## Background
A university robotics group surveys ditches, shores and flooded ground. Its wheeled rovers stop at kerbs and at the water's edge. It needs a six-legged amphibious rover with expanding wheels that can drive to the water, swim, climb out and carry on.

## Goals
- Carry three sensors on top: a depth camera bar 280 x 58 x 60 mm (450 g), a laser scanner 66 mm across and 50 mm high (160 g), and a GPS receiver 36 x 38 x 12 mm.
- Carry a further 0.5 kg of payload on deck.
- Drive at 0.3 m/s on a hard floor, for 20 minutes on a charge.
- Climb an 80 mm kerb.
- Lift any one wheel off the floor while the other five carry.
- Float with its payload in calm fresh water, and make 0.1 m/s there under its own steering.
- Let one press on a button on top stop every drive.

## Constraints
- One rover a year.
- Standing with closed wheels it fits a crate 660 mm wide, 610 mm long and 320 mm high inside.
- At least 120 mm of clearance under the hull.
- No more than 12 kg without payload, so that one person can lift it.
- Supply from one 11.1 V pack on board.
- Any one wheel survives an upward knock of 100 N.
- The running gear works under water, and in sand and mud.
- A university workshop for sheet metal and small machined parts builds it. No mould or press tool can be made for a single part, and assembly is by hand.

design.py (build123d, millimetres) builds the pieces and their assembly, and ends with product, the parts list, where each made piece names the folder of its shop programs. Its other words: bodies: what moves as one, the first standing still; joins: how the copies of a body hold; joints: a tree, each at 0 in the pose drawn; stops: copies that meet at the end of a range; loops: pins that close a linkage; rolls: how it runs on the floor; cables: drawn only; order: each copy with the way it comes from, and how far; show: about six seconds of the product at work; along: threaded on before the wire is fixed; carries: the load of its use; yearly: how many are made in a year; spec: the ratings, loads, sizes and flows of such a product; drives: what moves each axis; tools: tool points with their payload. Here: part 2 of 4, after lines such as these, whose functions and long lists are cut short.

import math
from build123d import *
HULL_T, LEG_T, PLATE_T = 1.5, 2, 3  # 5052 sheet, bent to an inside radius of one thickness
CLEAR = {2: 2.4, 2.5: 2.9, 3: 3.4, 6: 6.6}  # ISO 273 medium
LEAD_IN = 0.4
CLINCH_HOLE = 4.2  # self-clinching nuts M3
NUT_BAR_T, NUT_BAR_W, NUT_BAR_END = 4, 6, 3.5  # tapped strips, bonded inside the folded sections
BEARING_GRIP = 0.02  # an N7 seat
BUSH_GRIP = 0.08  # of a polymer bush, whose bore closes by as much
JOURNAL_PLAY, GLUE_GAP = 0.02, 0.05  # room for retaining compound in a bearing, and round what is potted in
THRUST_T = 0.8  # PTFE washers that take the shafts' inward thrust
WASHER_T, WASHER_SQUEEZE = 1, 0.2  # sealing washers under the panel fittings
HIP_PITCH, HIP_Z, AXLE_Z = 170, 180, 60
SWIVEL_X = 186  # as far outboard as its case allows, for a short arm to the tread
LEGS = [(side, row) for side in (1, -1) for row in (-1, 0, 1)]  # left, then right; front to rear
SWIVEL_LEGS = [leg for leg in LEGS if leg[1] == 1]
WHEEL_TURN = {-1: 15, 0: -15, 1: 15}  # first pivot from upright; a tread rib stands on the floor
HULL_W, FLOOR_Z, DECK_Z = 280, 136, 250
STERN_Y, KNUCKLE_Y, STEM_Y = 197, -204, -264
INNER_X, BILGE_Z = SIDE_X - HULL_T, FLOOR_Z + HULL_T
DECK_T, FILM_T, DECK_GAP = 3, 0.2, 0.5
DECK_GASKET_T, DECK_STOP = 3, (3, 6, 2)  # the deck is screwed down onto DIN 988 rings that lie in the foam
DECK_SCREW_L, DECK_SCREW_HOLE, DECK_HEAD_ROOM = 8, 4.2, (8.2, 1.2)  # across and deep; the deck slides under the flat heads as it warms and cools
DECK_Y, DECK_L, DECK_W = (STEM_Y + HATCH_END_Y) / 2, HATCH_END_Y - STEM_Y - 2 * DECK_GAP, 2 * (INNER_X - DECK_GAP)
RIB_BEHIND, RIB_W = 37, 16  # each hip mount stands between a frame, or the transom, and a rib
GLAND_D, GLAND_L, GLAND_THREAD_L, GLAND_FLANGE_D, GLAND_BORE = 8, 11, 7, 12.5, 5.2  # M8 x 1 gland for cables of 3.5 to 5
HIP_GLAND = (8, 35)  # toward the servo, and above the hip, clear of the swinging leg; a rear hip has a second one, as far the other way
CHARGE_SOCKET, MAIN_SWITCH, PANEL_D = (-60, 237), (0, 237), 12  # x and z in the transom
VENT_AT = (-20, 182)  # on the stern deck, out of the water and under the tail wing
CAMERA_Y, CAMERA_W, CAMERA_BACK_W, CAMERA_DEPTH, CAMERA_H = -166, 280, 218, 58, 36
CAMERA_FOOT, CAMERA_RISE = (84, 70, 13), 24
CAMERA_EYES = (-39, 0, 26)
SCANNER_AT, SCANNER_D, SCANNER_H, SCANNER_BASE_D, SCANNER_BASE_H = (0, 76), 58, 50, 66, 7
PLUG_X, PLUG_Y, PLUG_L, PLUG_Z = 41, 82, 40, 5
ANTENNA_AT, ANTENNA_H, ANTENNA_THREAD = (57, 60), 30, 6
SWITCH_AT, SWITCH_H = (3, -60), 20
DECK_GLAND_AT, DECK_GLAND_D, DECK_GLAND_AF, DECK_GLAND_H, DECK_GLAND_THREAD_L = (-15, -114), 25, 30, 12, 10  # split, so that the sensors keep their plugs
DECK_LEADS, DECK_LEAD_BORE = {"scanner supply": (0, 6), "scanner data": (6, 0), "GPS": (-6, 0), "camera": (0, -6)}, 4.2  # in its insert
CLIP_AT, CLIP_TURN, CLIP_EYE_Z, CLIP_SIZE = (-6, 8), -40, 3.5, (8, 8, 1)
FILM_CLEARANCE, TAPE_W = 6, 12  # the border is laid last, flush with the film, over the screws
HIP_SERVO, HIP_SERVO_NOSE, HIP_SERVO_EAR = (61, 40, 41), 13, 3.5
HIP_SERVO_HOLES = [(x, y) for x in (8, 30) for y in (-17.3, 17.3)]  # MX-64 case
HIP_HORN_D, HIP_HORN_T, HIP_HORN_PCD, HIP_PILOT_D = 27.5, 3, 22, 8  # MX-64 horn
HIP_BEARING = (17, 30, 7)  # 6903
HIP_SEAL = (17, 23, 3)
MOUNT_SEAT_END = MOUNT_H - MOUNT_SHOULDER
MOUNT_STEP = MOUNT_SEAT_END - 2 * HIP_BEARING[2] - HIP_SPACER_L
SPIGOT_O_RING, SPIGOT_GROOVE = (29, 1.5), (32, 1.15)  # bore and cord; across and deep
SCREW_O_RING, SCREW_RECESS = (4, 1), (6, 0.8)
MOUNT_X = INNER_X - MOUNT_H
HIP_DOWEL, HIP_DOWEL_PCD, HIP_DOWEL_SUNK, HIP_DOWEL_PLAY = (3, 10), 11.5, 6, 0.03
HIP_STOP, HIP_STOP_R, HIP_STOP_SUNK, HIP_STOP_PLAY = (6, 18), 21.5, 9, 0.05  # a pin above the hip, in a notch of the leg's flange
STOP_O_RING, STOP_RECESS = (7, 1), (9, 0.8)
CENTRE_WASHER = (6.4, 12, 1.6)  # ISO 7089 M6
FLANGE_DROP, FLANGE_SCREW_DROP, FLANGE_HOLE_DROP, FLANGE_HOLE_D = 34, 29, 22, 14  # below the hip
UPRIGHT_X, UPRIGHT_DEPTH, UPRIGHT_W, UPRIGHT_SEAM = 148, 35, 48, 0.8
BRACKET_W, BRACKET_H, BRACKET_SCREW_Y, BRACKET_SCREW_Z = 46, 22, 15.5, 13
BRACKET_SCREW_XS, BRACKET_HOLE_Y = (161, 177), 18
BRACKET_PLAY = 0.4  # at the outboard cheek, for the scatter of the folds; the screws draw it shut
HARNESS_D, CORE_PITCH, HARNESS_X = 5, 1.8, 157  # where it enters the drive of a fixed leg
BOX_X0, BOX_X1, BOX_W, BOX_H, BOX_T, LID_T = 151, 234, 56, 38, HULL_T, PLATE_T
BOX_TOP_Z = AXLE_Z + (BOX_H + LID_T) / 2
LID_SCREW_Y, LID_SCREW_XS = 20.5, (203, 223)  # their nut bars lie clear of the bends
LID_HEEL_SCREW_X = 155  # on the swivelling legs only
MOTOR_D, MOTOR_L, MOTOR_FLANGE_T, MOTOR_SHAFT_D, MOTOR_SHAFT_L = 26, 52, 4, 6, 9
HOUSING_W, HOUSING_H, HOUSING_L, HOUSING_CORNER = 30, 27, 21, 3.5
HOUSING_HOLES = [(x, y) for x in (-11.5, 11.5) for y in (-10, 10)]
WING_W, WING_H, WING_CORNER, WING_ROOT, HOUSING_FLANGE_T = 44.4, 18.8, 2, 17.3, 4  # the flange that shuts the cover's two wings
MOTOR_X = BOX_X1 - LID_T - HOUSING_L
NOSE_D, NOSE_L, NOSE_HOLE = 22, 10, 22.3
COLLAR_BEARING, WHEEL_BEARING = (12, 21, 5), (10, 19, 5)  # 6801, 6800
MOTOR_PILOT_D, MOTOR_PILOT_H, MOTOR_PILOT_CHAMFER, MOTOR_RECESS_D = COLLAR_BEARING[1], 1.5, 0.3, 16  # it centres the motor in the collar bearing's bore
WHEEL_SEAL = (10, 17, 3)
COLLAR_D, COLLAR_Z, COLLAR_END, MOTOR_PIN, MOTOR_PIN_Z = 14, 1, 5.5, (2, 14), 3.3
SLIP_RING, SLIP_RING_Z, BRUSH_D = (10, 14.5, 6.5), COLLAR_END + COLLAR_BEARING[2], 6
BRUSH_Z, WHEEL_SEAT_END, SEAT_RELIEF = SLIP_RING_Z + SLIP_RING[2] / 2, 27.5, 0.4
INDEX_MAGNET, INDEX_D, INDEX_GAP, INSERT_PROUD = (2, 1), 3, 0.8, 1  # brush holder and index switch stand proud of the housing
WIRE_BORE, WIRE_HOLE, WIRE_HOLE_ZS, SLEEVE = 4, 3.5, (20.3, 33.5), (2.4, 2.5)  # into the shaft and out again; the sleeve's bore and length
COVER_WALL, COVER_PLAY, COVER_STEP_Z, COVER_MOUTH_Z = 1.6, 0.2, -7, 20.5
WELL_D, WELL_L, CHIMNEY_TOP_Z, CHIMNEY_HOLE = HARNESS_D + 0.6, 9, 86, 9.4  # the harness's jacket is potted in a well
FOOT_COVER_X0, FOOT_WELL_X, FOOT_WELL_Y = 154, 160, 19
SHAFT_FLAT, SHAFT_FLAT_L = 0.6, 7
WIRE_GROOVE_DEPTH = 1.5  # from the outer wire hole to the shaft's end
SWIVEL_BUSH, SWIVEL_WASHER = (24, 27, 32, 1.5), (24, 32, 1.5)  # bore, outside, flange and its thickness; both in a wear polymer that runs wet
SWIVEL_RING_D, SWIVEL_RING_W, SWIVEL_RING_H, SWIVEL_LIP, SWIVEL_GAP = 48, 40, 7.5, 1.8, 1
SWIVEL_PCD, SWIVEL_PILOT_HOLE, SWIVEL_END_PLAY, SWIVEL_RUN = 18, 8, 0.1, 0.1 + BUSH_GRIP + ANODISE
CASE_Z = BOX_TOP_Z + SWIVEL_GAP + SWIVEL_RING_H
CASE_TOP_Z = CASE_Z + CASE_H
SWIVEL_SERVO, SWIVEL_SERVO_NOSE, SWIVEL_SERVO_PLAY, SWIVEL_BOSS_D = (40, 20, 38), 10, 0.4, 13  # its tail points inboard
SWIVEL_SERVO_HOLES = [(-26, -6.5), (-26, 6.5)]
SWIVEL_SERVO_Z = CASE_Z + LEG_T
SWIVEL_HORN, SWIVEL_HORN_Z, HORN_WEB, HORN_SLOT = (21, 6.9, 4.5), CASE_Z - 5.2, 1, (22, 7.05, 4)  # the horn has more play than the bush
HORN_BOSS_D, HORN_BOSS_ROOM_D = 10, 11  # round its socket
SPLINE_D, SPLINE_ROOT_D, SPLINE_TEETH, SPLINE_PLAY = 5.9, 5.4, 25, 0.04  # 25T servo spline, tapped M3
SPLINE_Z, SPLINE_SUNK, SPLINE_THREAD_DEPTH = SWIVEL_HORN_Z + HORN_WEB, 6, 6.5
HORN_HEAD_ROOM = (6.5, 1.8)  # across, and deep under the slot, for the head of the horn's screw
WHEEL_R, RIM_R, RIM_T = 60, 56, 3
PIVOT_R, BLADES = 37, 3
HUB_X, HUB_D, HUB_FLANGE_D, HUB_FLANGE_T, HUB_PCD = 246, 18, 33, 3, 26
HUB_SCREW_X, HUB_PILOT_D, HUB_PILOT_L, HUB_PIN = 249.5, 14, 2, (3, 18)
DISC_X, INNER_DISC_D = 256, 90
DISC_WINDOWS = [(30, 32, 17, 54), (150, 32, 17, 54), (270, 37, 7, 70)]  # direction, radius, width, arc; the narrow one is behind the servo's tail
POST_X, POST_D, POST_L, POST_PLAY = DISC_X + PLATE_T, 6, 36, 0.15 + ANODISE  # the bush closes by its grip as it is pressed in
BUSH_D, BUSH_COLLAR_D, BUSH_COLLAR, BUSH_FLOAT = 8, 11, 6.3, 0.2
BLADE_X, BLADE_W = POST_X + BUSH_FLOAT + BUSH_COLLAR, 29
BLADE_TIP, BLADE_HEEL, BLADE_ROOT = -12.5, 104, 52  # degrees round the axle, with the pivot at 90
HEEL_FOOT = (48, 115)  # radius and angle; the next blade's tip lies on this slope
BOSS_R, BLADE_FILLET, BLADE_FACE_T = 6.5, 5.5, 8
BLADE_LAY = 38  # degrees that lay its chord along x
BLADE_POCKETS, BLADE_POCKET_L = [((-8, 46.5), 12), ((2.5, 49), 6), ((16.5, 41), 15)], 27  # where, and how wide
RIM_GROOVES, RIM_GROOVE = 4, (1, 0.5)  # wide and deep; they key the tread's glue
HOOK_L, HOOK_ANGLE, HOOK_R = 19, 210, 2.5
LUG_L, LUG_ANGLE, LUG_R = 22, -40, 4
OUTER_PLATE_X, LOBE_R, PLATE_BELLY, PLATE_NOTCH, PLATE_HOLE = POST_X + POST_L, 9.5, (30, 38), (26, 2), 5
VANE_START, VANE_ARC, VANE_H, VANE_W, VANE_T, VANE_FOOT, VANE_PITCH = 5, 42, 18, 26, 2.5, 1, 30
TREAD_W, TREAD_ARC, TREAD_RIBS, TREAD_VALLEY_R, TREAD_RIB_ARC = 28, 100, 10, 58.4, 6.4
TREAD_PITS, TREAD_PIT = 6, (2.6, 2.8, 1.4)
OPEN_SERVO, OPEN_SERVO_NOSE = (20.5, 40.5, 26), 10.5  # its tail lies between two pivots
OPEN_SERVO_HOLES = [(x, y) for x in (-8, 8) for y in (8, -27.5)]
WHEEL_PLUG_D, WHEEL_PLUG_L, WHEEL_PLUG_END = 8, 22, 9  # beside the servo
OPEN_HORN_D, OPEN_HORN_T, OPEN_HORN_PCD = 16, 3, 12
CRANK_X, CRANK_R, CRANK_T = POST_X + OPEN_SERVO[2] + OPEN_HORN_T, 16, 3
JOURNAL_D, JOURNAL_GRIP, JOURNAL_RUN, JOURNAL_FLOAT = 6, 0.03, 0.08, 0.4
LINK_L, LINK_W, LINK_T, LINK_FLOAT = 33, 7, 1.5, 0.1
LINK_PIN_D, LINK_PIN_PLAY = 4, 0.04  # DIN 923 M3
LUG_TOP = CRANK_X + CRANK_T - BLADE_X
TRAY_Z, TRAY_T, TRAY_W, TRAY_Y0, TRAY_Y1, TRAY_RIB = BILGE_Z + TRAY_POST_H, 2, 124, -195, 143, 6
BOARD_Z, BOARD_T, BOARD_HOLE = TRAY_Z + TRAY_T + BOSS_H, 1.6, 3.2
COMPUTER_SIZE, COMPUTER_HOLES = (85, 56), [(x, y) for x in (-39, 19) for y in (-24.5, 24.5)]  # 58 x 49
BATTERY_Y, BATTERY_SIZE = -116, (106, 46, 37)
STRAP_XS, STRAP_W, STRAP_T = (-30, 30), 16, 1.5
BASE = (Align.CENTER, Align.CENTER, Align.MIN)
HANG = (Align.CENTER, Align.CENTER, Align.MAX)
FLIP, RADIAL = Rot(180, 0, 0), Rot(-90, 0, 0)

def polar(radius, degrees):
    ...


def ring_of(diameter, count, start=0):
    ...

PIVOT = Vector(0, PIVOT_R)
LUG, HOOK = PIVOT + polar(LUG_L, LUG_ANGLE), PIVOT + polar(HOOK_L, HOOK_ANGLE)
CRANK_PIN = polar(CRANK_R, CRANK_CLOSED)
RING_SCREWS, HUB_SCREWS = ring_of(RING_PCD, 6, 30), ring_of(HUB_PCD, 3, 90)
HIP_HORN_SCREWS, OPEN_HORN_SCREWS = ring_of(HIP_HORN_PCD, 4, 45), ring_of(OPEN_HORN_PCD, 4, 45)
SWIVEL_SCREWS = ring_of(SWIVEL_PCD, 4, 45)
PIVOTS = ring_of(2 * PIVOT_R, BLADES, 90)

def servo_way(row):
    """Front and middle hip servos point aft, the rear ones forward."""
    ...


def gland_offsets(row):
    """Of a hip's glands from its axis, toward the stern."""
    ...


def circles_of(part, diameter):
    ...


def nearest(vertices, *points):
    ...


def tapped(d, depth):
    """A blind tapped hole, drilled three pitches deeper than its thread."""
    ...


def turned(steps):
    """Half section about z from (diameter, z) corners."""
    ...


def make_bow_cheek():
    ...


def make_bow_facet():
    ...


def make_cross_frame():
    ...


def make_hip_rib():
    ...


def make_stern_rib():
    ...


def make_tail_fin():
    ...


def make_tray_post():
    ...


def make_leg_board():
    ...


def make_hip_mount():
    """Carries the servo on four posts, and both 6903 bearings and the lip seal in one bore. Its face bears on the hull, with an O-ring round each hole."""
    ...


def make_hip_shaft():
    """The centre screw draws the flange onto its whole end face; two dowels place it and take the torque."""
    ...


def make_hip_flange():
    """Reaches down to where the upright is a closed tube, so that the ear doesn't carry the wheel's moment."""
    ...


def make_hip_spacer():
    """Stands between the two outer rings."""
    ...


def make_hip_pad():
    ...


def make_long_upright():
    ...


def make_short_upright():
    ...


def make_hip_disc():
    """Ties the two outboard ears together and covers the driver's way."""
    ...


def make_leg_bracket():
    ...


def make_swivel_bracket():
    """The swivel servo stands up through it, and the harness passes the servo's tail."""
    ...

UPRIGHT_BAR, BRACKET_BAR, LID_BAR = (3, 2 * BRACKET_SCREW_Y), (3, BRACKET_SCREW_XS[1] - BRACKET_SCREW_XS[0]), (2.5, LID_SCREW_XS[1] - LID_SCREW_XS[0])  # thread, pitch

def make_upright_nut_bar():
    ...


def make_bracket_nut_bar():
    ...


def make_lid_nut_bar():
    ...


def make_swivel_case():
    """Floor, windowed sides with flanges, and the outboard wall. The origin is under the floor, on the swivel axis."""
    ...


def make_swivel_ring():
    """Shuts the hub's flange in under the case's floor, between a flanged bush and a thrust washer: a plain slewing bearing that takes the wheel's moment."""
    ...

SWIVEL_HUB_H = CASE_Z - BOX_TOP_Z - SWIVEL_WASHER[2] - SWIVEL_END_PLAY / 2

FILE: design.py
SWIVEL_NECK_D, SWIVEL_NECK_L = SWIVEL_BUSH[0] - SWIVEL_RUN, SWIVEL_GAP + SWIVEL_LIP + SWIVEL_BUSH[3] + SWIVEL_END_PLAY / 2
SWIVEL_FLANGE_D, SWIVEL_PILOT_D, SWIVEL_PILOT_L = SWIVEL_BUSH[2] - 0.4, SWIVEL_PILOT_HOLE - 0.2, 1.8
SWIVEL_HUB_OUTSIDE = [(SWIVEL_PILOT_D - 2 * LEAD_IN, -SWIVEL_PILOT_L), (SWIVEL_PILOT_D, LEAD_IN - SWIVEL_PILOT_L), (SWIVEL_PILOT_D, 0), (SWIVEL_NECK_D - 2 * LEAD_IN, 0),
                      (SWIVEL_NECK_D, LEAD_IN), (SWIVEL_NECK_D, SWIVEL_NECK_L), (SWIVEL_FLANGE_D, SWIVEL_NECK_L), (SWIVEL_FLANGE_D, SWIVEL_HUB_H)]


def make_swivel_hub():
    """The servo's bar horn floats in its slot, and so passes torque only."""
    with BuildPart() as hub:
        revolve(turned([(0, -SWIVEL_PILOT_L), *SWIVEL_HUB_OUTSIDE, (0, SWIVEL_HUB_H)]), Axis.Z)
        with BuildSketch(Plane.XY.offset(SWIVEL_HUB_H)):
            SlotOverall(*HORN_SLOT[:2])
            Circle(HORN_BOSS_ROOM_D / 2)
        extrude(amount=-HORN_SLOT[2], mode=Mode.SUBTRACT)
        chamfer(hub.faces().sort_by(Axis.Z)[-1].inner_wires()[0].edges(), LEAD_IN)
        with Locations((0, 0, SWIVEL_HUB_H - HORN_SLOT[2])):
            Hole(HORN_HEAD_ROOM[0] / 2, HORN_HEAD_ROOM[1])
        with Locations(*SWIVEL_SCREWS):
            Hole(3 / 2)
    return hub.part


# ================================================================ wheel drive
HOUSING_BORES = [(COLLAR_BEARING[1] + JOURNAL_PLAY, SLIP_RING_Z), (WHEEL_BEARING[1] + SEAT_RELIEF, WHEEL_SEAT_END - WHEEL_BEARING[2] - 0.5),
                 (WHEEL_BEARING[1] - BEARING_GRIP, WHEEL_SEAT_END), (WHEEL_SEAL[1], HOUSING_L + NOSE_L)]
HOUSING_SIDE_HOLES, HOUSING_THREAD_DEPTH = [(INDEX_D + 2 * GLUE_GAP, MOTOR_PIN_Z), (BRUSH_D + 2 * GLUE_GAP, BRUSH_Z)], 7.5


def housing_flange(grow=0):
    """Outline of the housing's flange; grown, it is the cover's mouth."""
    shoulder = WING_ROOT - (HOUSING_H - WING_H) / 2
    both_ways = lambda x, y: [(u * x, v * y) for u in (-1, 1) for v in (-1, 1)]
    with BuildSketch() as outline:
        Rectangle(WING_W, WING_H)
        Polygon((WING_ROOT, 0), (WING_ROOT, WING_H / 2), (shoulder, HOUSING_H / 2), (-shoulder, HOUSING_H / 2), (-WING_ROOT, WING_H / 2), (-WING_ROOT, 0), align=None)
        mirror(about=Plane.XZ)
        for corner, radius in (((WING_W / 2, WING_H / 2), WING_CORNER), ((WING_ROOT, WING_H / 2), 5.5), ((shoulder, HOUSING_H / 2), HOUSING_CORNER)):
            fillet(nearest(outline.vertices(), *both_ways(*corner)), radius)
        if grow:
            offset(amount=grow)
    return outline.sketch_local


def make_drive_housing():
    """Holds the motor's pilot, both bearings and the lip seal in line. The index switch and the slip ring's brushes go in through its side, after the shaft."""
    with BuildPart() as housing:
        with BuildSketch():
            RectangleRounded(HOUSING_W, HOUSING_H, HOUSING_CORNER)
        extrude(amount=HOUSING_L - HOUSING_FLANGE_T)
        extrude(Plane.XY.offset(HOUSING_L) * housing_flange(), amount=-HOUSING_FLANGE_T)
        Cylinder(NOSE_D / 2, HOUSING_L + NOSE_L, align=BASE)
        for d, depth in HOUSING_BORES:
            Cylinder(d / 2, depth, align=BASE, mode=Mode.SUBTRACT)
        chamfer([circles_of(housing, HOUSING_BORES[0][0]).sort_by(Axis.Z)[0], *[circles_of(housing, d).sort_by(Axis.Z)[-1] for d in (WHEEL_SEAL[1], NOSE_D)]], LEAD_IN)
        with Locations(*[end for x, y in HOUSING_HOLES for end in (Pos(x, y) * FLIP, Pos(x, y, HOUSING_L))]):
            tapped(2.5, HOUSING_THREAD_DEPTH)
        for d, z in HOUSING_SIDE_HOLES:
            with Locations(Plane.YZ.offset(HOUSING_W / 2) * Pos(0, z)):
                Hole(d / 2, HOUSING_W / 2)
    return housing.part


def cover(back_x, wings_x):
    """The dark body behind the box's windows: it shuts in the motor, and in its wings the leads and plugs. Its mouth is bonded round the housing's flange."""
    with BuildPart() as shell:
        for inset, mode in ((0, Mode.ADD), (COVER_WALL, Mode.SUBTRACT)):
            grow, step = COVER_PLAY + COVER_WALL - inset, Plane.XY.offset(COVER_STEP_Z - COVER_WALL + inset)
            extrude(step * housing_flange(grow), amount=COVER_MOUTH_Z - step.origin.Z, mode=mode)
            with BuildSketch(step):
                Circle(MOTOR_D / 2 + grow)
            extrude(amount=back_x + inset - MOTOR_X - step.origin.Z, mode=mode)
            with BuildSketch(step):
                RectangleRounded(WING_W + 2 * grow, WING_H + 2 * grow, WING_CORNER + grow)
            extrude(amount=wings_x + inset - MOTOR_X - step.origin.Z, mode=mode)
    return shell.part


def make_drive_cover():
    """Of a fixed leg. Its chimney stands up through lid and bracket, and opens into the room behind the motor."""
    with BuildPart() as shell:
        add(cover(BOX_X0, BOX_X0))
        with Locations(Pos(0, MOTOR_D / 2 + COVER_PLAY + 0.2, HARNESS_X - MOTOR_X) * RADIAL):
            Cylinder(WELL_D / 2 + COVER_WALL, CHIMNEY_TOP_Z - AXLE_Z - MOTOR_D / 2 - COVER_PLAY - 0.2, align=BASE)
        with Locations(Pos(0, 0, HARNESS_X - MOTOR_X) * RADIAL):
            Cylinder(WELL_D / 2, CHIMNEY_TOP_Z - AXLE_Z, align=BASE, mode=Mode.SUBTRACT)
    return shell.part


def make_foot_cover():
    """Of a swivelling foot. The well lies in a wing, set back so that the harness has room to turn."""
    with BuildPart() as shell:
        add(cover(FOOT_COVER_X0, FOOT_WELL_X))
        with Locations((FOOT_WELL_Y, 0, FOOT_WELL_X - MOTOR_X)):
            Cylinder(WELL_D / 2 + COVER_WALL, WELL_L, align=BASE)
            Cylinder(WELL_D / 2, WELL_L, align=BASE, mode=Mode.SUBTRACT)
    return shell.part


SHAFT_END, SHAFT_SOCKET_END, SHAFT_BORE_END, HUB_PIN_Z = DISC_X + HUB_PILOT_L - MOTOR_X, MOTOR_SHAFT_L + 0.5, WIRE_HOLE_ZS[1] + WIRE_BORE / 2, HUB_SCREW_X - MOTOR_X
COLLAR_JOURNAL_D, SHAFT_D = COLLAR_BEARING[0] - JOURNAL_PLAY, WHEEL_BEARING[0] - JOURNAL_PLAY
WHEEL_SHAFT_OUTSIDE = [(COLLAR_D, COLLAR_Z), (COLLAR_D, COLLAR_END), (COLLAR_JOURNAL_D, COLLAR_END), (COLLAR_JOURNAL_D, SLIP_RING_Z - LEAD_IN),
                       (COLLAR_JOURNAL_D - 2 * LEAD_IN, SLIP_RING_Z), (SHAFT_D, SLIP_RING_Z), (SHAFT_D, SHAFT_END - 2 * LEAD_IN), (SHAFT_D - 2 * LEAD_IN, SHAFT_END)]
WHEEL_SHAFT_INSIDE = [(MOTOR_SHAFT_D + 2 * LEAD_IN, COLLAR_Z), (MOTOR_SHAFT_D, COLLAR_Z + LEAD_IN), (MOTOR_SHAFT_D, SHAFT_SOCKET_END)]
MAGNET_FLOOR = COLLAR_D / 2 - INDEX_MAGNET[1] - 0.1


def make_wheel_shaft():
    """Cross pins tie it to motor and hub. The slip ring's wires dive into its bore, pass under bearing and seal, and come out potted, short of the hub.
    They lie in the groove while the bearing, and the seal on a fitting sleeve, go over the shaft's end."""
    with BuildPart() as shaft:
        revolve(turned([*WHEEL_SHAFT_OUTSIDE, (0, SHAFT_END), (0, SHAFT_BORE_END), (WIRE_BORE, SHAFT_BORE_END), (WIRE_BORE, SHAFT_SOCKET_END), *WHEEL_SHAFT_INSIDE[::-1]]), Axis.Z)
        with Locations((0, SHAFT_FLAT - WHEEL_BEARING[0] / 2, HUB_PIN_Z)):
            Box(COLLAR_D, COLLAR_D, SHAFT_FLAT_L, align=(Align.CENTER, Align.MAX, Align.CENTER), mode=Mode.SUBTRACT)
        with Locations(*[Pos(0, 0, z) * RADIAL for z in WIRE_HOLE_ZS]):
            Cylinder(WIRE_HOLE / 2, COLLAR_D, align=BASE, mode=Mode.SUBTRACT)
        with Locations((0, WHEEL_BEARING[0] / 2 - WIRE_GROOVE_DEPTH, WIRE_HOLE_ZS[1])):
            Box(WIRE_HOLE, COLLAR_D, SHAFT_END, align=(Align.CENTER, Align.MIN, Align.MIN), mode=Mode.SUBTRACT)
        with Locations(Pos(0, MAGNET_FLOOR, MOTOR_PIN_Z) * RADIAL):
            Cylinder(INDEX_MAGNET[0] / 2 + GLUE_GAP, COLLAR_D, align=BASE, mode=Mode.SUBTRACT)
        for (d, _), z in ((MOTOR_PIN, MOTOR_PIN_Z), (HUB_PIN, HUB_PIN_Z)):
            with Locations(Plane.YZ * Pos(0, z)):
                Hole(d / 2)
    return shaft.part


HUB_L, HEAD_ROOM_D = DISC_X - HUB_X, 4.1
HUB_OUTSIDE = [(HUB_D - 2 * LEAD_IN, 0), (HUB_D, LEAD_IN), (HUB_D, HUB_L - HUB_FLANGE_T), (HUB_FLANGE_D, HUB_L - HUB_FLANGE_T), (HUB_FLANGE_D, HUB_L)]
HUB_PILOT = [(HUB_PILOT_D, HUB_L), (HUB_PILOT_D, HUB_L + HUB_PILOT_L - LEAD_IN), (HUB_PILOT_D - 2 * LEAD_IN, HUB_L + HUB_PILOT_L)]
HUB_INSIDE = [(WHEEL_BEARING[0] + 2 * LEAD_IN, 0), (WHEEL_BEARING[0], LEAD_IN), (WHEEL_BEARING[0], HUB_L + HUB_PILOT_L)]
HUB_HEAD_ROOMS = [at for at in OPEN_SERVO_HOLES if at[1] > 0]  # for the heads of two servo screws


def make_wheel_hub():
    """A spring pin drives it and keeps it on; the set screw only takes up the play."""
    with BuildPart() as hub:
        revolve(turned([*HUB_OUTSIDE, *HUB_PILOT, *HUB_INSIDE[::-1]]), Axis.Z)
        with Locations(*HUB_SCREWS):
            Hole(CLEAR[3] / 2)
        with Locations(*[(x, y, HUB_L) for x, y in HUB_HEAD_ROOMS]):
            Hole(HEAD_ROOM_D / 2, HUB_FLANGE_T)
        with Locations(Pos(0, 0, HUB_SCREW_X - HUB_X) * RADIAL):
            Cylinder(4 / 2, HUB_D, align=HANG, mode=Mode.SUBTRACT)
        with Locations(Plane.YZ * Pos(0, HUB_SCREW_X - HUB_X)):
            Hole(HUB_PIN[0] / 2)
    return hub.part


# ================================================================ wheel
def make_inner_disc():
    with BuildPart() as disc:
        with BuildSketch():
            Circle(INNER_DISC_D / 2)
            for toward, radius, width, arc in DISC_WINDOWS:
                with BuildLine(mode=Mode.PRIVATE):
                    middle = CenterArc((0, 0), radius, toward - arc / 2, arc)
                SlotArc(middle, width, mode=Mode.SUBTRACT)
        extrude(amount=PLATE_T)
        Hole(HUB_PILOT_D / 2 + 0.1)
        with Locations(*PIVOTS, *HUB_SCREWS):
            Hole(3 / 2)
        with Locations(*OPEN_SERVO_HOLES):
            Hole(CLEAR[2] / 2)
    return disc.part


def make_outer_plate():
    """Three lobes, each with a belly on one side and a notch on the other. Its centre is the crank's outer bearing. A right wheel takes it turned over."""
    shoulder, cheek = PIVOT + polar(LOBE_R, 40), PIVOT + polar(LOBE_R, 185)
    notch = polar(*PLATE_NOTCH)
    with BuildPart() as plate:
        with BuildSketch() as outline:
            with BuildLine():
                for i in range(BLADES):
                    turn = lambda p: p.rotate(Axis.Z, 360 * i / BLADES)
                    ThreePointArc(turn(notch), turn(polar(*PLATE_BELLY)), turn(shoulder))
                    ThreePointArc(turn(shoulder), turn(PIVOT + polar(LOBE_R, 110)), turn(cheek))
                    Line(turn(cheek), turn(notch).rotate(Axis.Z, 360 / BLADES))
            make_face()
            fillet(nearest(outline.vertices(), *ring_of(2 * PLATE_NOTCH[0], BLADES, PLATE_NOTCH[1])), 6)
            Circle(PLATE_HOLE / 2, mode=Mode.SUBTRACT)
            with Locations(*PIVOTS):
                Circle(CLEAR[3] / 2, mode=Mode.SUBTRACT)
        extrude(amount=LEG_T)
    return plate.part


def blade_outline(corners, root_angle):
    """The rim from tip to heel, and back through corners (point, radius) to its inside at root_angle."""
    inside, root = RIM_R - RIM_T, polar(RIM_R - RIM_T, root_angle)
    with BuildSketch() as outline:
        with BuildLine():
            CenterArc((0, 0), RIM_R, BLADE_TIP, BLADE_HEEL - BLADE_TIP)
            Polyline(polar(RIM_R, BLADE_HEEL), polar(*HEEL_FOOT), *[point for point, _ in corners], root)
            CenterArc((0, 0), inside, BLADE_TIP, root_angle - BLADE_TIP)
            Line(polar(inside, BLADE_TIP), polar(RIM_R, BLADE_TIP))
        make_face()
        for point, radius in (*corners, (root, BLADE_FILLET)):
            if radius:
                fillet(nearest(outline.vertices(), point), radius)
    return outline.sketch_local


def laid(point):
    """A point of the wheel in the blade's own frame."""
    return Vector(point).rotate(Axis.Z, BLADE_LAY)


RIM_GROOVE_ZS = [BLADE_W * (i + 1) / (RIM_GROOVES + 1) - RIM_GROOVE[0] / 2 for i in range(RIM_GROOVES)]


def make_left_blade():
    """A third of the rim. Its root is slim inboard, to clear the servo; the outboard face carries hook and lug."""
    under, across = PIVOT_R - BOSS_R, polar(LUG_R, LUG_ANGLE + 90)
    body = [((-BOSS_R + 2, under), BOSS_R), ((BOSS_R, under), BOSS_R - 1)]
    hook = [(HOOK + Vector(-HOOK_R, -HOOK_R), HOOK_R), (HOOK + Vector(HOOK_R - 1, -HOOK_R), HOOK_R)]
    face = blade_outline([*hook, ((-BOSS_R, under - 1), BLADE_FILLET), ((LUG.X, under - 1), 4)], BLADE_ROOT)
    inboard = Plane.XY.rotated((0, 0, BLADE_LAY))
    step = inboard.offset(BLADE_W - BLADE_FACE_T)
    with BuildPart() as blade:
        extrude(inboard * blade_outline(body, 82), amount=BLADE_W)
        extrude(step * face, amount=BLADE_FACE_T)
        with BuildSketch(step) as lug:
            add(face)
            with Locations(LUG):
                Circle(LUG_R)
            Polygon(LUG - across, LUG + Vector(LUG_R, 0), (LUG.X + LUG_R, under + 9), PIVOT - across, align=None)
            fillet(nearest(lug.vertices(), (LUG_R, under - 1), (LUG.X + LUG_R, under + 2)), BLADE_FILLET)
        extrude(amount=LUG_TOP - BLADE_W + BLADE_FACE_T)
        with Locations(laid(PIVOT)):
            Hole(BUSH_D / 2)
        chamfer(circles_of(blade, BUSH_D).sort_by(Axis.Z)[0], LEAD_IN)
        for at, d in BLADE_POCKETS:
            with Locations(laid(at)):
                Cylinder(d / 2, BLADE_POCKET_L, align=BASE, mode=Mode.SUBTRACT)
        with BuildSketch(*[Plane.XY.offset(z) for z in RIM_GROOVE_ZS]):
            Circle(WHEEL_R)
            Circle(RIM_R - RIM_GROOVE[1], mode=Mode.SUBTRACT)
        extrude(amount=RIM_GROOVE[0], mode=Mode.SUBTRACT)
        with Locations(laid(LUG)):
            Hole(3 / 2)
    return blade.part


def make_right_blade():
    with BuildPart() as blade:
        add(mirror(make_left_blade(), about=Plane.YZ, mode=Mode.PRIVATE))
    return blade.part


def make_left_vane():
    """Slants across the inside of a blade: the three of an open wheel are the flights of its screw."""
    inside = Plane.XZ * Pos(RIM_R - RIM_T, 0)
    with BuildPart() as vane:
        with BuildSketch(inside):
            Rectangle(VANE_H, VANE_W, align=(Align.MAX, Align.MIN))
        revolve(axis=Axis.Z, revolution_arc=VANE_ARC)
        with Locations(Rot(0, 0, VANE_ARC / 2) * Pos(0, 0, VANE_W / 2) * Rot(VANE_PITCH, 0, 0)):
            Box(2 * RIM_R, 2 * RIM_R, VANE_T, mode=Mode.INTERSECT)
        with BuildSketch(inside):
            Rectangle(VANE_FOOT, VANE_W, align=(Align.MAX, Align.MIN))
        revolve(axis=Axis.Z, revolution_arc=VANE_ARC)
    return vane.part


def make_right_vane():
    with BuildPart() as vane:
        add(mirror(make_left_vane(), about=Plane.YZ, mode=Mode.PRIVATE))
    return vane.part


POST_BORE, POST_CHAMFER = 3.2, 0.3
POST_OUTSIDE = [(POST_D - POST_PLAY, 0), (POST_D - POST_PLAY, POST_L - POST_CHAMFER), (POST_D - POST_PLAY - 2 * POST_CHAMFER, POST_L)]


def make_post():
    with BuildPart() as post:
        revolve(turned([(POST_BORE, 0), *POST_OUTSIDE, (POST_BORE, POST_L)]), Axis.Z)
    return post.part


BUSH_L, BUSH_SHANK = POST_L - 2 * BUSH_FLOAT, BUSH_D + BUSH_GRIP
BUSH_OUTSIDE = [(BUSH_COLLAR_D, 0), (BUSH_COLLAR_D, BUSH_COLLAR), (BUSH_SHANK, BUSH_COLLAR), (BUSH_SHANK, BUSH_L - POST_CHAMFER), (BUSH_SHANK - 2 * POST_CHAMFER, BUSH_L)]


def make_bush():
    with BuildPart() as bush:
        revolve(turned([(POST_D, 0), *BUSH_OUTSIDE, (POST_D, BUSH_L)]), Axis.Z)
    return bush.part


def make_crank():
    with BuildPart() as crank:
        with BuildSketch() as outline:
            Circle(OPEN_HORN_D / 2 + 0.8)
            with PolarLocations(CRANK_R / 2, BLADES):
                SlotCenterToCenter(CRANK_R, LINK_W)
            fillet(outline.vertices().filter_by(lambda v: Vector(v).length < CRANK_R), 2)
        extrude(amount=CRANK_T)
        Hole(JOURNAL_D / 2)
        with Locations(*OPEN_HORN_SCREWS):
            Hole(CLEAR[2] / 2)
        with PolarLocations(CRANK_R, BLADES):
            Hole(3 / 2)
    return crank.part


JOURNAL_L, JOURNAL_SHANK, JOURNAL_TIP = OUTER_PLATE_X + LEG_T - CRANK_X, JOURNAL_D + JOURNAL_GRIP, PLATE_HOLE - JOURNAL_RUN
JOURNAL_STEP = JOURNAL_L - LEG_T - JOURNAL_FLOAT
JOURNAL_OUTSIDE = [(JOURNAL_SHANK - 2 * POST_CHAMFER, 0), (JOURNAL_SHANK, POST_CHAMFER), (JOURNAL_SHANK, JOURNAL_STEP), (JOURNAL_TIP, JOURNAL_STEP),
                   (JOURNAL_TIP, JOURNAL_L - POST_CHAMFER), (JOURNAL_TIP - 2 * POST_CHAMFER, JOURNAL_L)]


def make_crank_journal():
    """Leads the links' side force into the outer plate, past the servo's shaft. Horn and plate shut it in."""
    with BuildPart() as journal:
        revolve(turned([(0, 0), *JOURNAL_OUTSIDE, (0, JOURNAL_L)]), Axis.Z)
    return journal.part


def make_link():
    with BuildPart() as link:
        with BuildSketch():
            with Locations((LINK_L / 2, 0)):
                SlotCenterToCenter(LINK_L, LINK_W)
        extrude(amount=LINK_T)
        with Locations((0, 0), (LINK_L, 0)):
            Hole(LINK_PIN_D / 2)
    return link.part


# ================================================================ bought parts
def make_tread():
    """A length of rough-top belting as it lies on the rim, centred on +y."""
    pitch, start = TREAD_ARC / TREAD_RIBS, 90 - TREAD_ARC / 2
    with BuildPart() as tread:
        with BuildSketch():
            with BuildLine():
                CenterArc((0, 0), RIM_R, start, TREAD_ARC)
                edge = polar(RIM_R, start)
                for i in range(TREAD_RIBS):
                    crest = start + (i + 0.5) * pitch
                    Line(edge, polar(TREAD_VALLEY_R, crest - TREAD_RIB_ARC / 2))
                    edge = polar(TREAD_VALLEY_R, crest + TREAD_RIB_ARC / 2)
                    ThreePointArc(polar(TREAD_VALLEY_R, crest - TREAD_RIB_ARC / 2), polar(WHEEL_R, crest), edge)
                Line(edge, polar(RIM_R, start + TREAD_ARC))
            make_face()
        extrude(amount=TREAD_W)
        with Locations(*[Rot(0, 0, start + i * pitch) * Pos(TREAD_VALLEY_R, 0, (j + 0.5) * TREAD_W / TREAD_PITS) for i in range(1, TREAD_RIBS) for j in range(TREAD_PITS)]):
            Box(2 * TREAD_PIT[2], TREAD_PIT[1], TREAD_PIT[0], mode=Mode.SUBTRACT)
    return tread.part


HEADS = {"ISO4762": {2: (3.8, 2, 1.5), 2.5: (4.5, 2.5, 2), 3: (5.5, 3, 2.5)}, "ISO7380": {2.5: (4.7, 1.4, 1.5), 3: (5.7, 1.65, 2), 6: (10.5, 3.3, 4)},
         "ISO10642": {3: (6.72, 0, 2)}, "ISO4026": {4: (4, 0, 2)}, "WAFER": {3: (7, 1, 2)}, "TAPPING": {2.2: (4.2, 1.8, 1.3), 2.9: (5.5, 2.4, 1.8)}}  # across, high, key


def make_screw(standard, d, length):
    across, high, key = HEADS[standard][d]
    head = {"ISO4762": [(d, 0), (across, 0), (across, 0.9 * high), (0.91 * across, high)],
            "ISO7380": [(d, 0), (across, 0), (across, 0.15 * high), (0.91 * across, 0.4 * high), (0.7 * across, 0.78 * high), (0.45 * across, high)],
            "TAPPING": [(d, 0), (across, 0), (across, 0.55 * high), (0.65 * across, high)], "WAFER": [(d, 0), (across, 0), (across, high)],
            "ISO10642": [(d, (d - across) / 2), (across, 0)], "ISO4026": [(d, 0)]}[standard]
    with BuildPart() as screw:
        revolve(turned([(0, -length), (0.76 * d, -length), (d, 0.12 * d - length), *head, (0, high)]), Axis.Z)
        with BuildSketch(Plane.XY.offset(high)):
            RegularPolygon(key / 2, 6, major_radius=False)
        extrude(amount=-0.55 * (high if high > d / 2 else d), mode=Mode.SUBTRACT)
    return screw.part


def make_link_pin():
    shoulder, top = LINK_T + 2 * LINK_FLOAT, LINK_T + 2 * LINK_FLOAT + 1.8
    with BuildPart() as pin:
        revolve(turned([(0, -4.5), (2.4, -4.5), (3, -4.2), (3, 0), (LINK_PIN_D - LINK_PIN_PLAY, 0), (LINK_PIN_D - LINK_PIN_PLAY, shoulder), (7, shoulder), (7, top), (0, top)]), Axis.Z)
        with Locations((0, 0, top)):
            Box(7, 0.8, 0.9, align=HANG, mode=Mode.SUBTRACT)
    return pin.part


def make_ring(inside, outside, width):
    with BuildPart() as ring:
        Cylinder(outside / 2, width, align=BASE)
        Hole(inside / 2)
    return ring.part


def make_o_ring(bore, cord):
    with BuildPart() as ring:
        Torus((bore + cord) / 2, cord / 2)
    return ring.part


def make_bearing(bore, outside, width):
    """Inner and outer ring."""
    split = bore + 0.32 * (outside - bore)
    return make_ring(bore, split, width), make_ring(split + 0.2, outside, width)


def make_nut(d, across, high):
    with BuildPart() as nut:
        with BuildSketch():
            RegularPolygon(across / 2, 6, major_radius=False)
        extrude(amount=high)
        Hole(d / 2)
    return nut.part


def make_pin(d, length, bore=0):
    """A dowel; with a bore, a spring pin as it sits in its hole."""
    with BuildPart() as pin:
        revolve(turned([(bore, 0), (0.8 * d, 0), (d, 0.1 * d), (d, length - 0.1 * d), (0.8 * d, length), (bore, length)]), Axis.Z)
    return pin.part


def make_tape(length):
    with BuildPart() as tape:
        Box(length, TAPE_W, FILM_T, align=BASE)
    return tape.part


def make_blind_nut():
    """Self-clinching M3, closed at its far end."""
    with BuildPart() as nut:
        revolve(turned([(3, -0.9), (CLINCH_HOLE, -0.9), (CLINCH_HOLE, 0), (6.3, 0), (6.3, 2), (3.9, 2), (3.9, 8.5), (0, 8.5), (0, 4.4), (3, 4.4)]), Axis.Z)
    return nut.part


def make_gland():
    with BuildPart() as gland:
        with BuildSketch():
            RegularPolygon(5, 6, major_radius=False)
        extrude(amount=2.5)
        revolve(turned([(0, -GLAND_THREAD_L), (GLAND_D, -GLAND_THREAD_L), (GLAND_D, 0), (GLAND_FLANGE_D, 0), (GLAND_FLANGE_D, 0.8),
                        (GLAND_D, 0.8), (GLAND_D, 3.5), (10, 3.5), (10, GLAND_L - 3), (7, GLAND_L), (0, GLAND_L)]), Axis.Z)
        Hole(GLAND_BORE / 2)
    return gland.part


def make_deck_gland():
    """Two halves that clip together round a slit insert; hole and nut pass a USB plug."""
    with BuildPart() as gland:
        with BuildSketch():
            RegularPolygon(DECK_GLAND_AF / 2, 6, major_radius=False)
        extrude(amount=DECK_GLAND_H / 2)
        revolve(turned([(0, -DECK_GLAND_THREAD_L), (DECK_GLAND_D, -DECK_GLAND_THREAD_L), (DECK_GLAND_D, 0), (DECK_GLAND_AF - 2, 0), (DECK_GLAND_AF - 2, DECK_GLAND_H - 2),
                        (DECK_GLAND_AF - 6, DECK_GLAND_H), (0, DECK_GLAND_H)]), Axis.Z)
        with Locations(*DECK_LEADS.values()):
            Hole(DECK_LEAD_BORE / 2)
    return gland.part


def make_hip_servo():
    length, width, height = HIP_SERVO
    with BuildPart() as case:
        with BuildSketch():
            with Locations((length / 2 - HIP_SERVO_NOSE, 0)):
                RectangleRounded(length, width, 5)
        extrude(amount=-height)
        with Locations(*[(x, math.copysign(width / 2, y), -HIP_SERVO_EAR) for x, y in HIP_SERVO_HOLES]):
            Box(6, 11, height, align=HANG, mode=Mode.SUBTRACT)
        with Locations(*HIP_SERVO_HOLES):
            Hole(2.7 / 2)
        Hole(5, 6)
    return case.part

def make_hip_horn():
    with BuildPart() as horn:
        revolve(turned([(0, -5.9), (9.9, -5.9), (9.9, 0.2), (HIP_HORN_D, 0.2), (HIP_HORN_D, HIP_HORN_T), (HIP_PILOT_D - 0.05, HIP_HORN_T),
                        (HIP_PILOT_D - 0.05, HIP_HORN_T + 2), (0, HIP_HORN_T + 2)]), Axis.Z)
        with Locations(*HIP_HORN_SCREWS):
            Hole(2.5 / 2)
    return horn.part


def make_swivel_servo():
    """Output down. The boss round its spline is a pilot."""
    length, width, height = SWIVEL_SERVO
    with BuildPart() as case:
        with BuildSketch():
            with Locations((SWIVEL_SERVO_NOSE - length / 2, 0)):
                RectangleRounded(length, width, 2)
        extrude(amount=height)
        Cylinder(SWIVEL_BOSS_D / 2, LEG_T - 0.2, align=HANG)
        Hole(SPLINE_D / 2 + 0.03, SPLINE_SUNK + 0.1)
        with Locations(*SWIVEL_SERVO_HOLES):
            Hole(3 / 2, 6)
    return case.part


def serration(play=0):
    """Section of the servo's spline; with play, of the socket that takes it."""
    corners = zip(ring_of(SPLINE_D + play, SPLINE_TEETH), ring_of(SPLINE_ROOT_D + play, SPLINE_TEETH, 180 / SPLINE_TEETH))
    with BuildSketch() as section:
        Polygon(*[corner for tooth in corners for corner in tooth], align=None)
    return section.sketch_local


def make_swivel_spline():
    """The servo's output shaft. The origin is on its end, which is tapped for the horn's screw."""
    toothed = SWIVEL_HORN[2] - HORN_WEB
    with BuildPart() as spline:
        extrude(serration(), amount=toothed)
        with Locations((0, 0, toothed)):
            Cylinder(SPLINE_D / 2 + 0.01, SWIVEL_SERVO_Z + SPLINE_SUNK - SPLINE_Z - toothed, align=BASE)
        with Locations(FLIP):
            Hole(3 / 2, SPLINE_THREAD_DEPTH)
    return spline.part


def make_swivel_horn():
    """Slides onto the spline by hand. The teeth take the torque, and the centre screw clamps its web to the spline's end."""
    with BuildPart() as horn:
        with BuildSketch():
            SlotOverall(*SWIVEL_HORN[:2])
            Circle(HORN_BOSS_D / 2)
        extrude(amount=SWIVEL_HORN[2])
        extrude(Plane.XY.offset(HORN_WEB) * serration(SPLINE_PLAY), amount=SWIVEL_HORN[2], mode=Mode.SUBTRACT)
        Hole(CLEAR[3] / 2)
    return horn.part


def make_swivel_bush():
    bore, outside, flange, thickness = SWIVEL_BUSH
    with BuildPart() as bush:
        revolve(turned([(bore, 0), (outside, 0), (outside, SWIVEL_LIP), (flange, SWIVEL_LIP), (flange, SWIVEL_LIP + thickness), (bore, SWIVEL_LIP + thickness)]), Axis.Z)
    return bush.part


def make_wheel_plug():
    """Plug and socket, screwed together."""
    with BuildPart() as plug:
        revolve(turned([(0, 0), (WHEEL_PLUG_D / 2, 0), (WHEEL_PLUG_D, 4), (WHEEL_PLUG_D, WHEEL_PLUG_L - 4), (WHEEL_PLUG_D / 2, WHEEL_PLUG_L), (0, WHEEL_PLUG_L)]), Axis.Z)
    return plug.part


def make_horn(d, thickness, holes, thread):
    with BuildPart() as horn:
        Cylinder(d / 2, thickness, align=BASE)
        with Locations(*holes):
            Hole(thread / 2)
    return horn.part


def make_opening_servo():
    width, length, height = OPEN_SERVO
    with BuildPart() as case:
        with BuildSketch():
            with Locations((0, OPEN_SERVO_NOSE - length / 2)):
                RectangleRounded(width, length, 2)
        extrude(amount=height)
        with Locations((0, 0, height)):
            Hole(OPEN_HORN_D / 2 + 0.05, 1.1)
        with Locations(*OPEN_SERVO_HOLES):
            Hole(2 / 2, 6)
    return case.part


def make_wheel_motor():
    """The pilot is a rim round the output's recess, in which thrust washer and collar lie. The screws only clamp the flange."""
    with BuildPart() as motor:
        with BuildSketch():
            RectangleRounded(HOUSING_W, HOUSING_H, HOUSING_CORNER)
        extrude(amount=-MOTOR_FLANGE_T)
        Cylinder(MOTOR_D / 2, MOTOR_L, align=HANG)
        chamfer(motor.edges().sort_by(Axis.Z)[0], 1.5)
        with BuildSketch():
            Circle(MOTOR_PILOT_D / 2)
            Circle(MOTOR_RECESS_D / 2, mode=Mode.SUBTRACT)
        extrude(amount=MOTOR_PILOT_H)
        chamfer(circles_of(motor, MOTOR_PILOT_D).sort_by(Axis.Z)[-1], MOTOR_PILOT_CHAMFER)
        Hole(MOTOR_SHAFT_D / 2 + 0.03, 8.1)
        with Locations(*HOUSING_HOLES):
            Hole(CLEAR[2.5] / 2, MOTOR_FLANGE_T)
    return motor.part


def make_motor_shaft():
    with BuildPart() as shaft:
        with Locations((0, 0, -8)):
            Cylinder(MOTOR_SHAFT_D / 2 - 0.01, MOTOR_SHAFT_L + 8, align=BASE)
        with Locations(Plane.YZ * Pos(0, MOTOR_PIN_Z)):
            Hole(MOTOR_PIN[0] / 2 + 0.01)
    return shaft.part


def make_camera():
    front, middle = -CAMERA_DEPTH / 2, CAMERA_RISE + CAMERA_H / 2
    with BuildPart() as camera:
        with BuildSketch(Plane.XZ.offset(-front)):
            with Locations((0, middle)):
                RectangleRounded(CAMERA_W, CAMERA_H, 4)
        with BuildSketch(Plane.XZ.offset(front)):
            with Locations((0, middle - 1)):
                RectangleRounded(CAMERA_BACK_W, CAMERA_H - 2, 4)
        loft(ruled=True)
        with BuildSketch(Plane.XZ.offset(-front)):
            with Locations((0, middle)):
                RectangleRounded(CAMERA_W - 14, CAMERA_H - 8, 3)
        extrude(amount=-1, mode=Mode.SUBTRACT)
        with Locations(*[Plane.XZ.offset(-front) * Pos(x, middle) for x in CAMERA_EYES]):
            CounterSinkHole(4, 10, 6, 120)
        with Locations((0, front + 8, CAMERA_RISE + CAMERA_H + 1)):
            Box(CAMERA_W, 1, 2, align=HANG, mode=Mode.SUBTRACT)  # seam of the front bezel
        with Locations(*[(side * CAMERA_W / 2, 4, middle + z) for side in (-1, 1) for z in (-9, -3, 3, 9)]):
            Box(54, 34, 2, mode=Mode.SUBTRACT)  # vents
        with BuildSketch():
            RectangleRounded(*CAMERA_FOOT[:2], 10)
        with BuildSketch(Plane.XY.offset(CAMERA_FOOT[2])):
            RectangleRounded(CAMERA_FOOT[0] - 8, CAMERA_FOOT[1] - 8, 8)
        loft()
        Cylinder(11, CAMERA_RISE + 2, align=BASE)
    return camera.part


def make_scanner():
    with BuildPart() as scanner:
        Cylinder(SCANNER_BASE_D / 2, SCANNER_BASE_H, align=BASE)
        Cylinder(SCANNER_D / 2, SCANNER_H, align=BASE)
        chamfer(scanner.edges().sort_by(Axis.Z)[-1], 1)
        with BuildSketch(Plane.XY.offset(SCANNER_H)):
            for radius in (22, 15, 8):
                Circle(radius)
                Circle(radius - 1, mode=Mode.SUBTRACT)
        extrude(amount=-0.6, mode=Mode.SUBTRACT)
        with Locations((PLUG_X + 6, PLUG_Y - SCANNER_AT[1], 0)):
            Box(PLUG_X + 6 - SCANNER_D / 2, 10, 2 * PLUG_Z, align=(Align.MAX, Align.MIN, Align.MIN))
        with Locations((PLUG_X, PLUG_Y - SCANNER_AT[1], PLUG_Z)):
            Box(7, 12, 4, mode=Mode.SUBTRACT)  # mini USB socket
    return scanner.part


def make_plug():
    with BuildPart() as plug:
        Box(7, 4.05, 14)  # mini USB, sprung in its socket
        with BuildSketch(Plane.XY.offset(4)):
            RectangleRounded(11, 2 * PLUG_Z - 1, 3)
        extrude(amount=PLUG_L - 12)
        with Locations((0, 0, PLUG_L - 8)):
            Cone(3.5, 2.2, 8, align=BASE)
        split(bisect_by=Plane.XY.offset(-5.5))
    return plug.part


def make_block(size, radius):
    """A boxed unit: the GPS puck, the battery."""
    with BuildPart() as block:
        Box(*size, align=BASE)
        fillet(block.edges().filter_by(Axis.Z), 2 * radius)
        fillet(block.faces().sort_by(Axis.Z)[-1].edges(), radius)
    return block.part


def make_lead_clip():
    with BuildPart() as clip:
        Box(*CLIP_SIZE, align=BASE)
        with BuildSketch(Plane.XZ):
            with Locations((0, CLIP_EYE_Z)):
                Circle(3)
                Circle(1.6, mode=Mode.SUBTRACT)
        extrude(amount=2, both=True)
    return clip.part


def make_antenna():
    with BuildPart() as antenna:
        revolve(turned([(0, -9), (ANTENNA_THREAD, -9), (ANTENNA_THREAD, 0), (9, 0), (9, 16), (7, 18), (7, ANTENNA_H - 2), (4, ANTENNA_H), (0, ANTENNA_H)]), Axis.Z)
    return antenna.part


def make_stop_switch():
    """Its ribbed boot and its knob stand above the panel."""
    boot = [(d, z + rise) for z in (3, 7, 11) for d, rise in ((13, 0), (16, 2))]
    with BuildPart() as switch:
        revolve(turned([(0, -22), (PANEL_D, -22), (PANEL_D, 0), (16, 0), (16, 2), *boot, (13, 15), (17, 16), (17, SWITCH_H - 1), (15, SWITCH_H), (0, SWITCH_H)]), Axis.Z)
    return switch.part


def make_charge_socket():
    with BuildPart() as socket:
        revolve(turned([(0, -14), (PANEL_D, -14), (PANEL_D, 0), (16, 0), (16, 2), (14, 2), (14, 7), (13, 8), (0, 8)]), Axis.Z)
    return socket.part


def make_vent():
    """Its membrane passes air and no water."""
    with BuildPart() as vent:
        revolve(turned([(0, -7), (PANEL_D, -7), (PANEL_D, 0), (17, 0), (17, 4), (13, 6), (0, 6)]), Axis.Z)
    return vent.part


def make_computer():
    with BuildPart() as computer:
        with BuildSketch():
            RectangleRounded(*COMPUTER_SIZE, 3)
            with Locations(*COMPUTER_HOLES):
                Circle(2.7 / 2, mode=Mode.SUBTRACT)
        extrude(amount=BOARD_T)
        for x, y, size in ((34, 19, (17, 14, 16)), (34, 1, (17, 14, 16)), (32, -18, (21, 16, 14)), (-10, 24.5, (51, 5, 9)), (-12, 0, (22, 22, 11))):
            with Locations((x, y, BOARD_T)):
                Box(*size, align=BASE)  # USB, USB, network, header, heat sink
    return computer.part


def make_sensor_module():
    with BuildPart() as module:
        Box(16, 21, BOARD_T, align=BASE)
        Box(4, 4, BOARD_T + 1, align=BASE)
        with Locations((0, 7)):
            Box(12, 5, BOARD_T + 6, align=BASE)
    return module.part


def make_strap():
    width, height = BATTERY_SIZE[1], BATTERY_SIZE[2] + TRAY_T
    with BuildPart() as strap:
        with BuildSketch(Plane.YZ):
            with Locations((0, height / 2)):
                RectangleRounded(width + 2 * STRAP_T, height + 2 * STRAP_T, STRAP_T)
                Rectangle(width, height, mode=Mode.SUBTRACT)
        extrude(amount=STRAP_W / 2, both=True)
    return strap.part


# ================================================================ places
def at_leg(leg, x=0, y=0, z=0):
    """Upright frame at a leg, x outboard. A right leg is a left one turned half round."""
    side, row = leg
    return Pos(0, row * HIP_PITCH) * Rot(0, 0, 90 - 90 * side) * Pos(x, y, z)


def outboard(leg, x, z, at=(0, 0)):
    """Frame with its z outboard and its y up."""
    return at_leg(leg, x, 0, z) * Location(Plane.YZ) * Pos(*at)


def at_hip(leg, x, at=(0, 0)):
    """On the hip axis, with its x toward the servo's tail."""
    return outboard(leg, x, HIP_Z) * Rot(0, 0, 90 - 90 * leg[0] * servo_way(leg[1])) * Pos(*at)


def at_gland(leg, offset, x):
    return outboard(leg, x, HIP_Z + HIP_GLAND[1], (leg[0] * offset, 0))


def at_swivel(leg, z, at=(0, 0)):
    return at_leg(leg, SWIVEL_X + at[0], at[1], z)


def at_wheel(leg, x, blade=0, at=(0, 0), turn=0):
    """On the axle, turned to one of the blades. Points and angles are mirrored for a right wheel."""
    side, (u, v) = leg[0], tuple(at)[:2]
    return outboard(leg, x, AXLE_Z) * Rot(0, 0, side * (WHEEL_TURN[leg[1]] + blade * 360 / BLADES)) * Pos(side * u, v) * Rot(0, 0, side * turn)


def along(leg, angle):
    """Lays a piece's x along a direction in the wheel."""
    return Rot(0, 0, angle if leg[0] > 0 else 180 - angle)


def at_rib(leg):
    return Pos(0, servo_way(leg[1]) * (RIB_BEHIND + HULL_T / 2)) * at_leg(leg, INNER_X, HULL_T / 2, BILGE_Z) * Location(Plane.XZ)


def in_transom(at, rise=0):
    return Pos(at[0], STERN_Y + rise, at[1]) * RADIAL


def at_vent(rise=0):
    return Pos(*VENT_AT, DECK_Z + rise)


def seat_z(leg):
    return CASE_TOP_Z if leg in SWIVEL_LEGS else BOX_TOP_Z


def upright_screws(leg, way, proud=LEG_T):
    x = UPRIGHT_X + UPRIGHT_DEPTH / 2 + way * (UPRIGHT_DEPTH / 2 + proud) + BRACKET_PLAY * (way > 0)
    return [outboard(leg, x, seat_z(leg) + BRACKET_SCREW_Z, (y, 0)) * Rot(90 - 90 * way, 0, 0) for y in (-BRACKET_SCREW_Y, BRACKET_SCREW_Y)]


def upright_bars(leg):
    """Inside the outboard and the inboard wall at the foot, and behind the hip flange."""
    foot_z = seat_z(leg) + BRACKET_SCREW_Z
    return [outboard(leg, UPRIGHT_X + UPRIGHT_DEPTH - LEG_T - NUT_BAR_T, foot_z), *[outboard(leg, UPRIGHT_X + LEG_T, z) for z in (foot_z, HIP_Z - FLANGE_SCREW_DROP)]]


def bar_pair(leg, x, y, z):
    return [at_leg(leg, x, way * y, z) for way in (-1, 1)]


BRACKET_BARS = [*[bar_pair(leg, sum(BRACKET_SCREW_XS) / 2, BRACKET_HOLE_Y, seat_z(leg) - (LEG_T if leg in SWIVEL_LEGS else LID_T + BOX_T) - NUT_BAR_T) for leg in LEGS],
                *[bar_pair(leg, SWIVEL_X, BRACKET_HOLE_Y, SWIVEL_SERVO_Z) for leg in SWIVEL_LEGS]]
LID_BARS = [bar_pair(leg, x + LID_BAR[1] / 2, LID_SCREW_Y, BOX_TOP_Z - LID_T - BOX_T - NUT_BAR_T) for legs, x in ((LEGS, LID_SCREW_XS[0]), (SWIVEL_LEGS, LID_HEEL_SCREW_X)) for leg in legs]
HIP_GLANDS = [(leg, gland_offsets(leg[1])[i]) for i, legs in enumerate((LEGS, SWIVEL_LEGS)) for leg in legs]
FURTHER = [None] * len(LEGS) + SWIVEL_LEGS  # the rear legs' further copies follow those that every leg has
TRANSOM_FITTINGS = (CHARGE_SOCKET, MAIN_SWITCH)
SIDEWAYS = Rot(0, 90, 0)
WHEEL_PLUG_AT = Vector((OPEN_SERVO[0] + WHEEL_PLUG_D) / 2, WHEEL_PLUG_END, POST_X + WHEEL_PLUG_D / 2)  # across, along, and outboard
WHEEL_BLADES = [(leg, blade) for leg in LEGS for blade in range(BLADES)]
LINK_ANGLE = math.degrees(math.atan2(LUG.Y - CRANK_PIN.Y, LUG.X - CRANK_PIN.X))
HIP_BEARING_XS = (MOUNT_X + MOUNT_SEAT_END - HIP_BEARING[2], MOUNT_X + MOUNT_STEP)
WHEEL_BEARING_X, SWIVEL_RING_Z = MOTOR_X + WHEEL_SEAT_END - WHEEL_BEARING[2], CASE_Z - SWIVEL_RING_H
DECK_TOP_Z, BOARD_TOP_Z = DECK_Z - FILM_T, BOARD_Z + BOARD_T
WASHER_RISE = WASHER_T - WASHER_SQUEEZE
FITTING_Z = DECK_TOP_Z + WASHER_RISE

# name: (standard, thread, length, finish). All are stainless, since the rover swims; the black ones are A4 with a black oxide.
# Of these, the screws in metal take medium threadlocker.
STAINLESS, BLACK_A4 = "stainless steel", "black stainless steel"
SCREWS = {
    "Tail screw": ("ISO7380", 3, 6, STAINLESS),
    "Tray screw": ("ISO7380", 3, 8, STAINLESS), "Board screw": ("TAPPING", 2.9, 9.5, STAINLESS),
    "Computer screw": ("TAPPING", 2.2, 6.5, STAINLESS), "Hip horn screw": ("ISO4762", 2.5, 5, STAINLESS),
    "Hip servo screw": ("ISO4762", 2.5, 10, STAINLESS), "Mount screw": ("ISO7380", 3, 8, BLACK_A4),
    "Ring screw": ("ISO4762", 3, 6, STAINLESS), "Centre screw": ("ISO7380", 6, 20, STAINLESS),
    "Flange screw": ("ISO10642", 3, 12, STAINLESS), "Case screw": ("ISO7380", 3, 8, STAINLESS),
    "Disc screw": ("ISO4762", 3, 8, STAINLESS), "Upright screw": ("ISO4762", 3, 8, STAINLESS),
    "Bracket screw": ("ISO7380", 3, 10, STAINLESS), "Lid screw": ("ISO7380", 2.5, 8, STAINLESS),
    "Heel screw": ("ISO7380", 2.5, 8, STAINLESS), "Drive screw": ("ISO7380", 2.5, 8, STAINLESS),
    "Hub set screw": ("ISO4026", 4, 5, BLACK_A4), "Hub screw": ("ISO4762", 3, 6, BLACK_A4), "Opening servo screw": ("ISO4762", 2, 8, STAINLESS),
    "Crank screw": ("ISO4762", 2, 6, STAINLESS), "Post screw": ("ISO4762", 3, 45, BLACK_A4),
    "Swivel servo screw": ("ISO7380", 3, 6, STAINLESS), "Swivel ring screw": ("ISO10642", 3, 16, STAINLESS),
    "Swivel horn screw": ("ISO7380", 3, 6, STAINLESS), "Swivel hub screw": ("ISO7380", 3, 10, STAINLESS), "Motor screw": ("ISO4762", 2.5, 10, STAINLESS),
}

if __name__ == "__main__":
    screw = {name: make_screw(*size[:3]) for name, size in SCREWS.items()}
    cheek, facet, frame, fin, tray_post = make_bow_cheek(), make_bow_facet(), make_cross_frame(), make_tail_fin(), make_tray_post()
    gland, gland_nut, panel_nut, switch = make_gland(), make_nut(GLAND_D, 11, 3), make_nut(PANEL_D, 15, 3), make_stop_switch()
    gland_washer, panel_washer = make_ring(GLAND_D, 12, WASHER_T), make_ring(PANEL_D, 16, WASHER_T)
    side_tape, end_tape, deck_screw = make_tape(DECK_L), make_tape(DECK_W - 2 * TAPE_W), make_screw("WAFER", 3, DECK_SCREW_L)
    hip_rib, stern_rib, blind_nut, lock_nut, thin_nut = make_hip_rib(), make_stern_rib(), make_blind_nut(), make_nut(3, 5.5, 4), make_nut(3, 5.5, 1.5)
    spigot_o_ring, screw_o_ring, deck_stop = make_o_ring(*SPIGOT_O_RING), make_o_ring(*SCREW_O_RING), make_ring(*DECK_STOP)
    hip_washer, wheel_washer = make_ring(HIP_BEARING[0], 26, THRUST_T), make_ring(MOTOR_SHAFT_D, 12, THRUST_T)
    upright_bar, bracket_bar, lid_bar = make_upright_nut_bar(), make_bracket_nut_bar(), make_lid_nut_bar()
    leg_board, strap, sensor_module = make_leg_board(), make_strap(), make_sensor_module()
    hip_mount, hip_shaft, hip_flange, hip_spacer = make_hip_mount(), make_hip_shaft(), make_hip_flange(), make_hip_spacer()
    hip_pad, hip_servo, hip_horn, hip_seal = make_hip_pad(), make_hip_servo(), make_hip_horn(), make_ring(*HIP_SEAL)
    hip_dowel, centre_washer = make_pin(*HIP_DOWEL), make_ring(*CENTRE_WASHER)
    hip_stop, stop_o_ring = make_pin(*HIP_STOP), make_o_ring(*STOP_O_RING)
    hip_rings, wheel_rings, collar_rings = make_bearing(*HIP_BEARING), make_bearing(*WHEEL_BEARING), make_bearing(*COLLAR_BEARING)
    long_upright, short_upright, hip_disc, leg_bracket = make_long_upright(), make_short_upright(), make_hip_disc(), make_leg_bracket()
    swivel_bracket, swivel_case, swivel_ring, swivel_hub = make_swivel_bracket(), make_swivel_case(), make_swivel_ring(), make_swivel_hub()
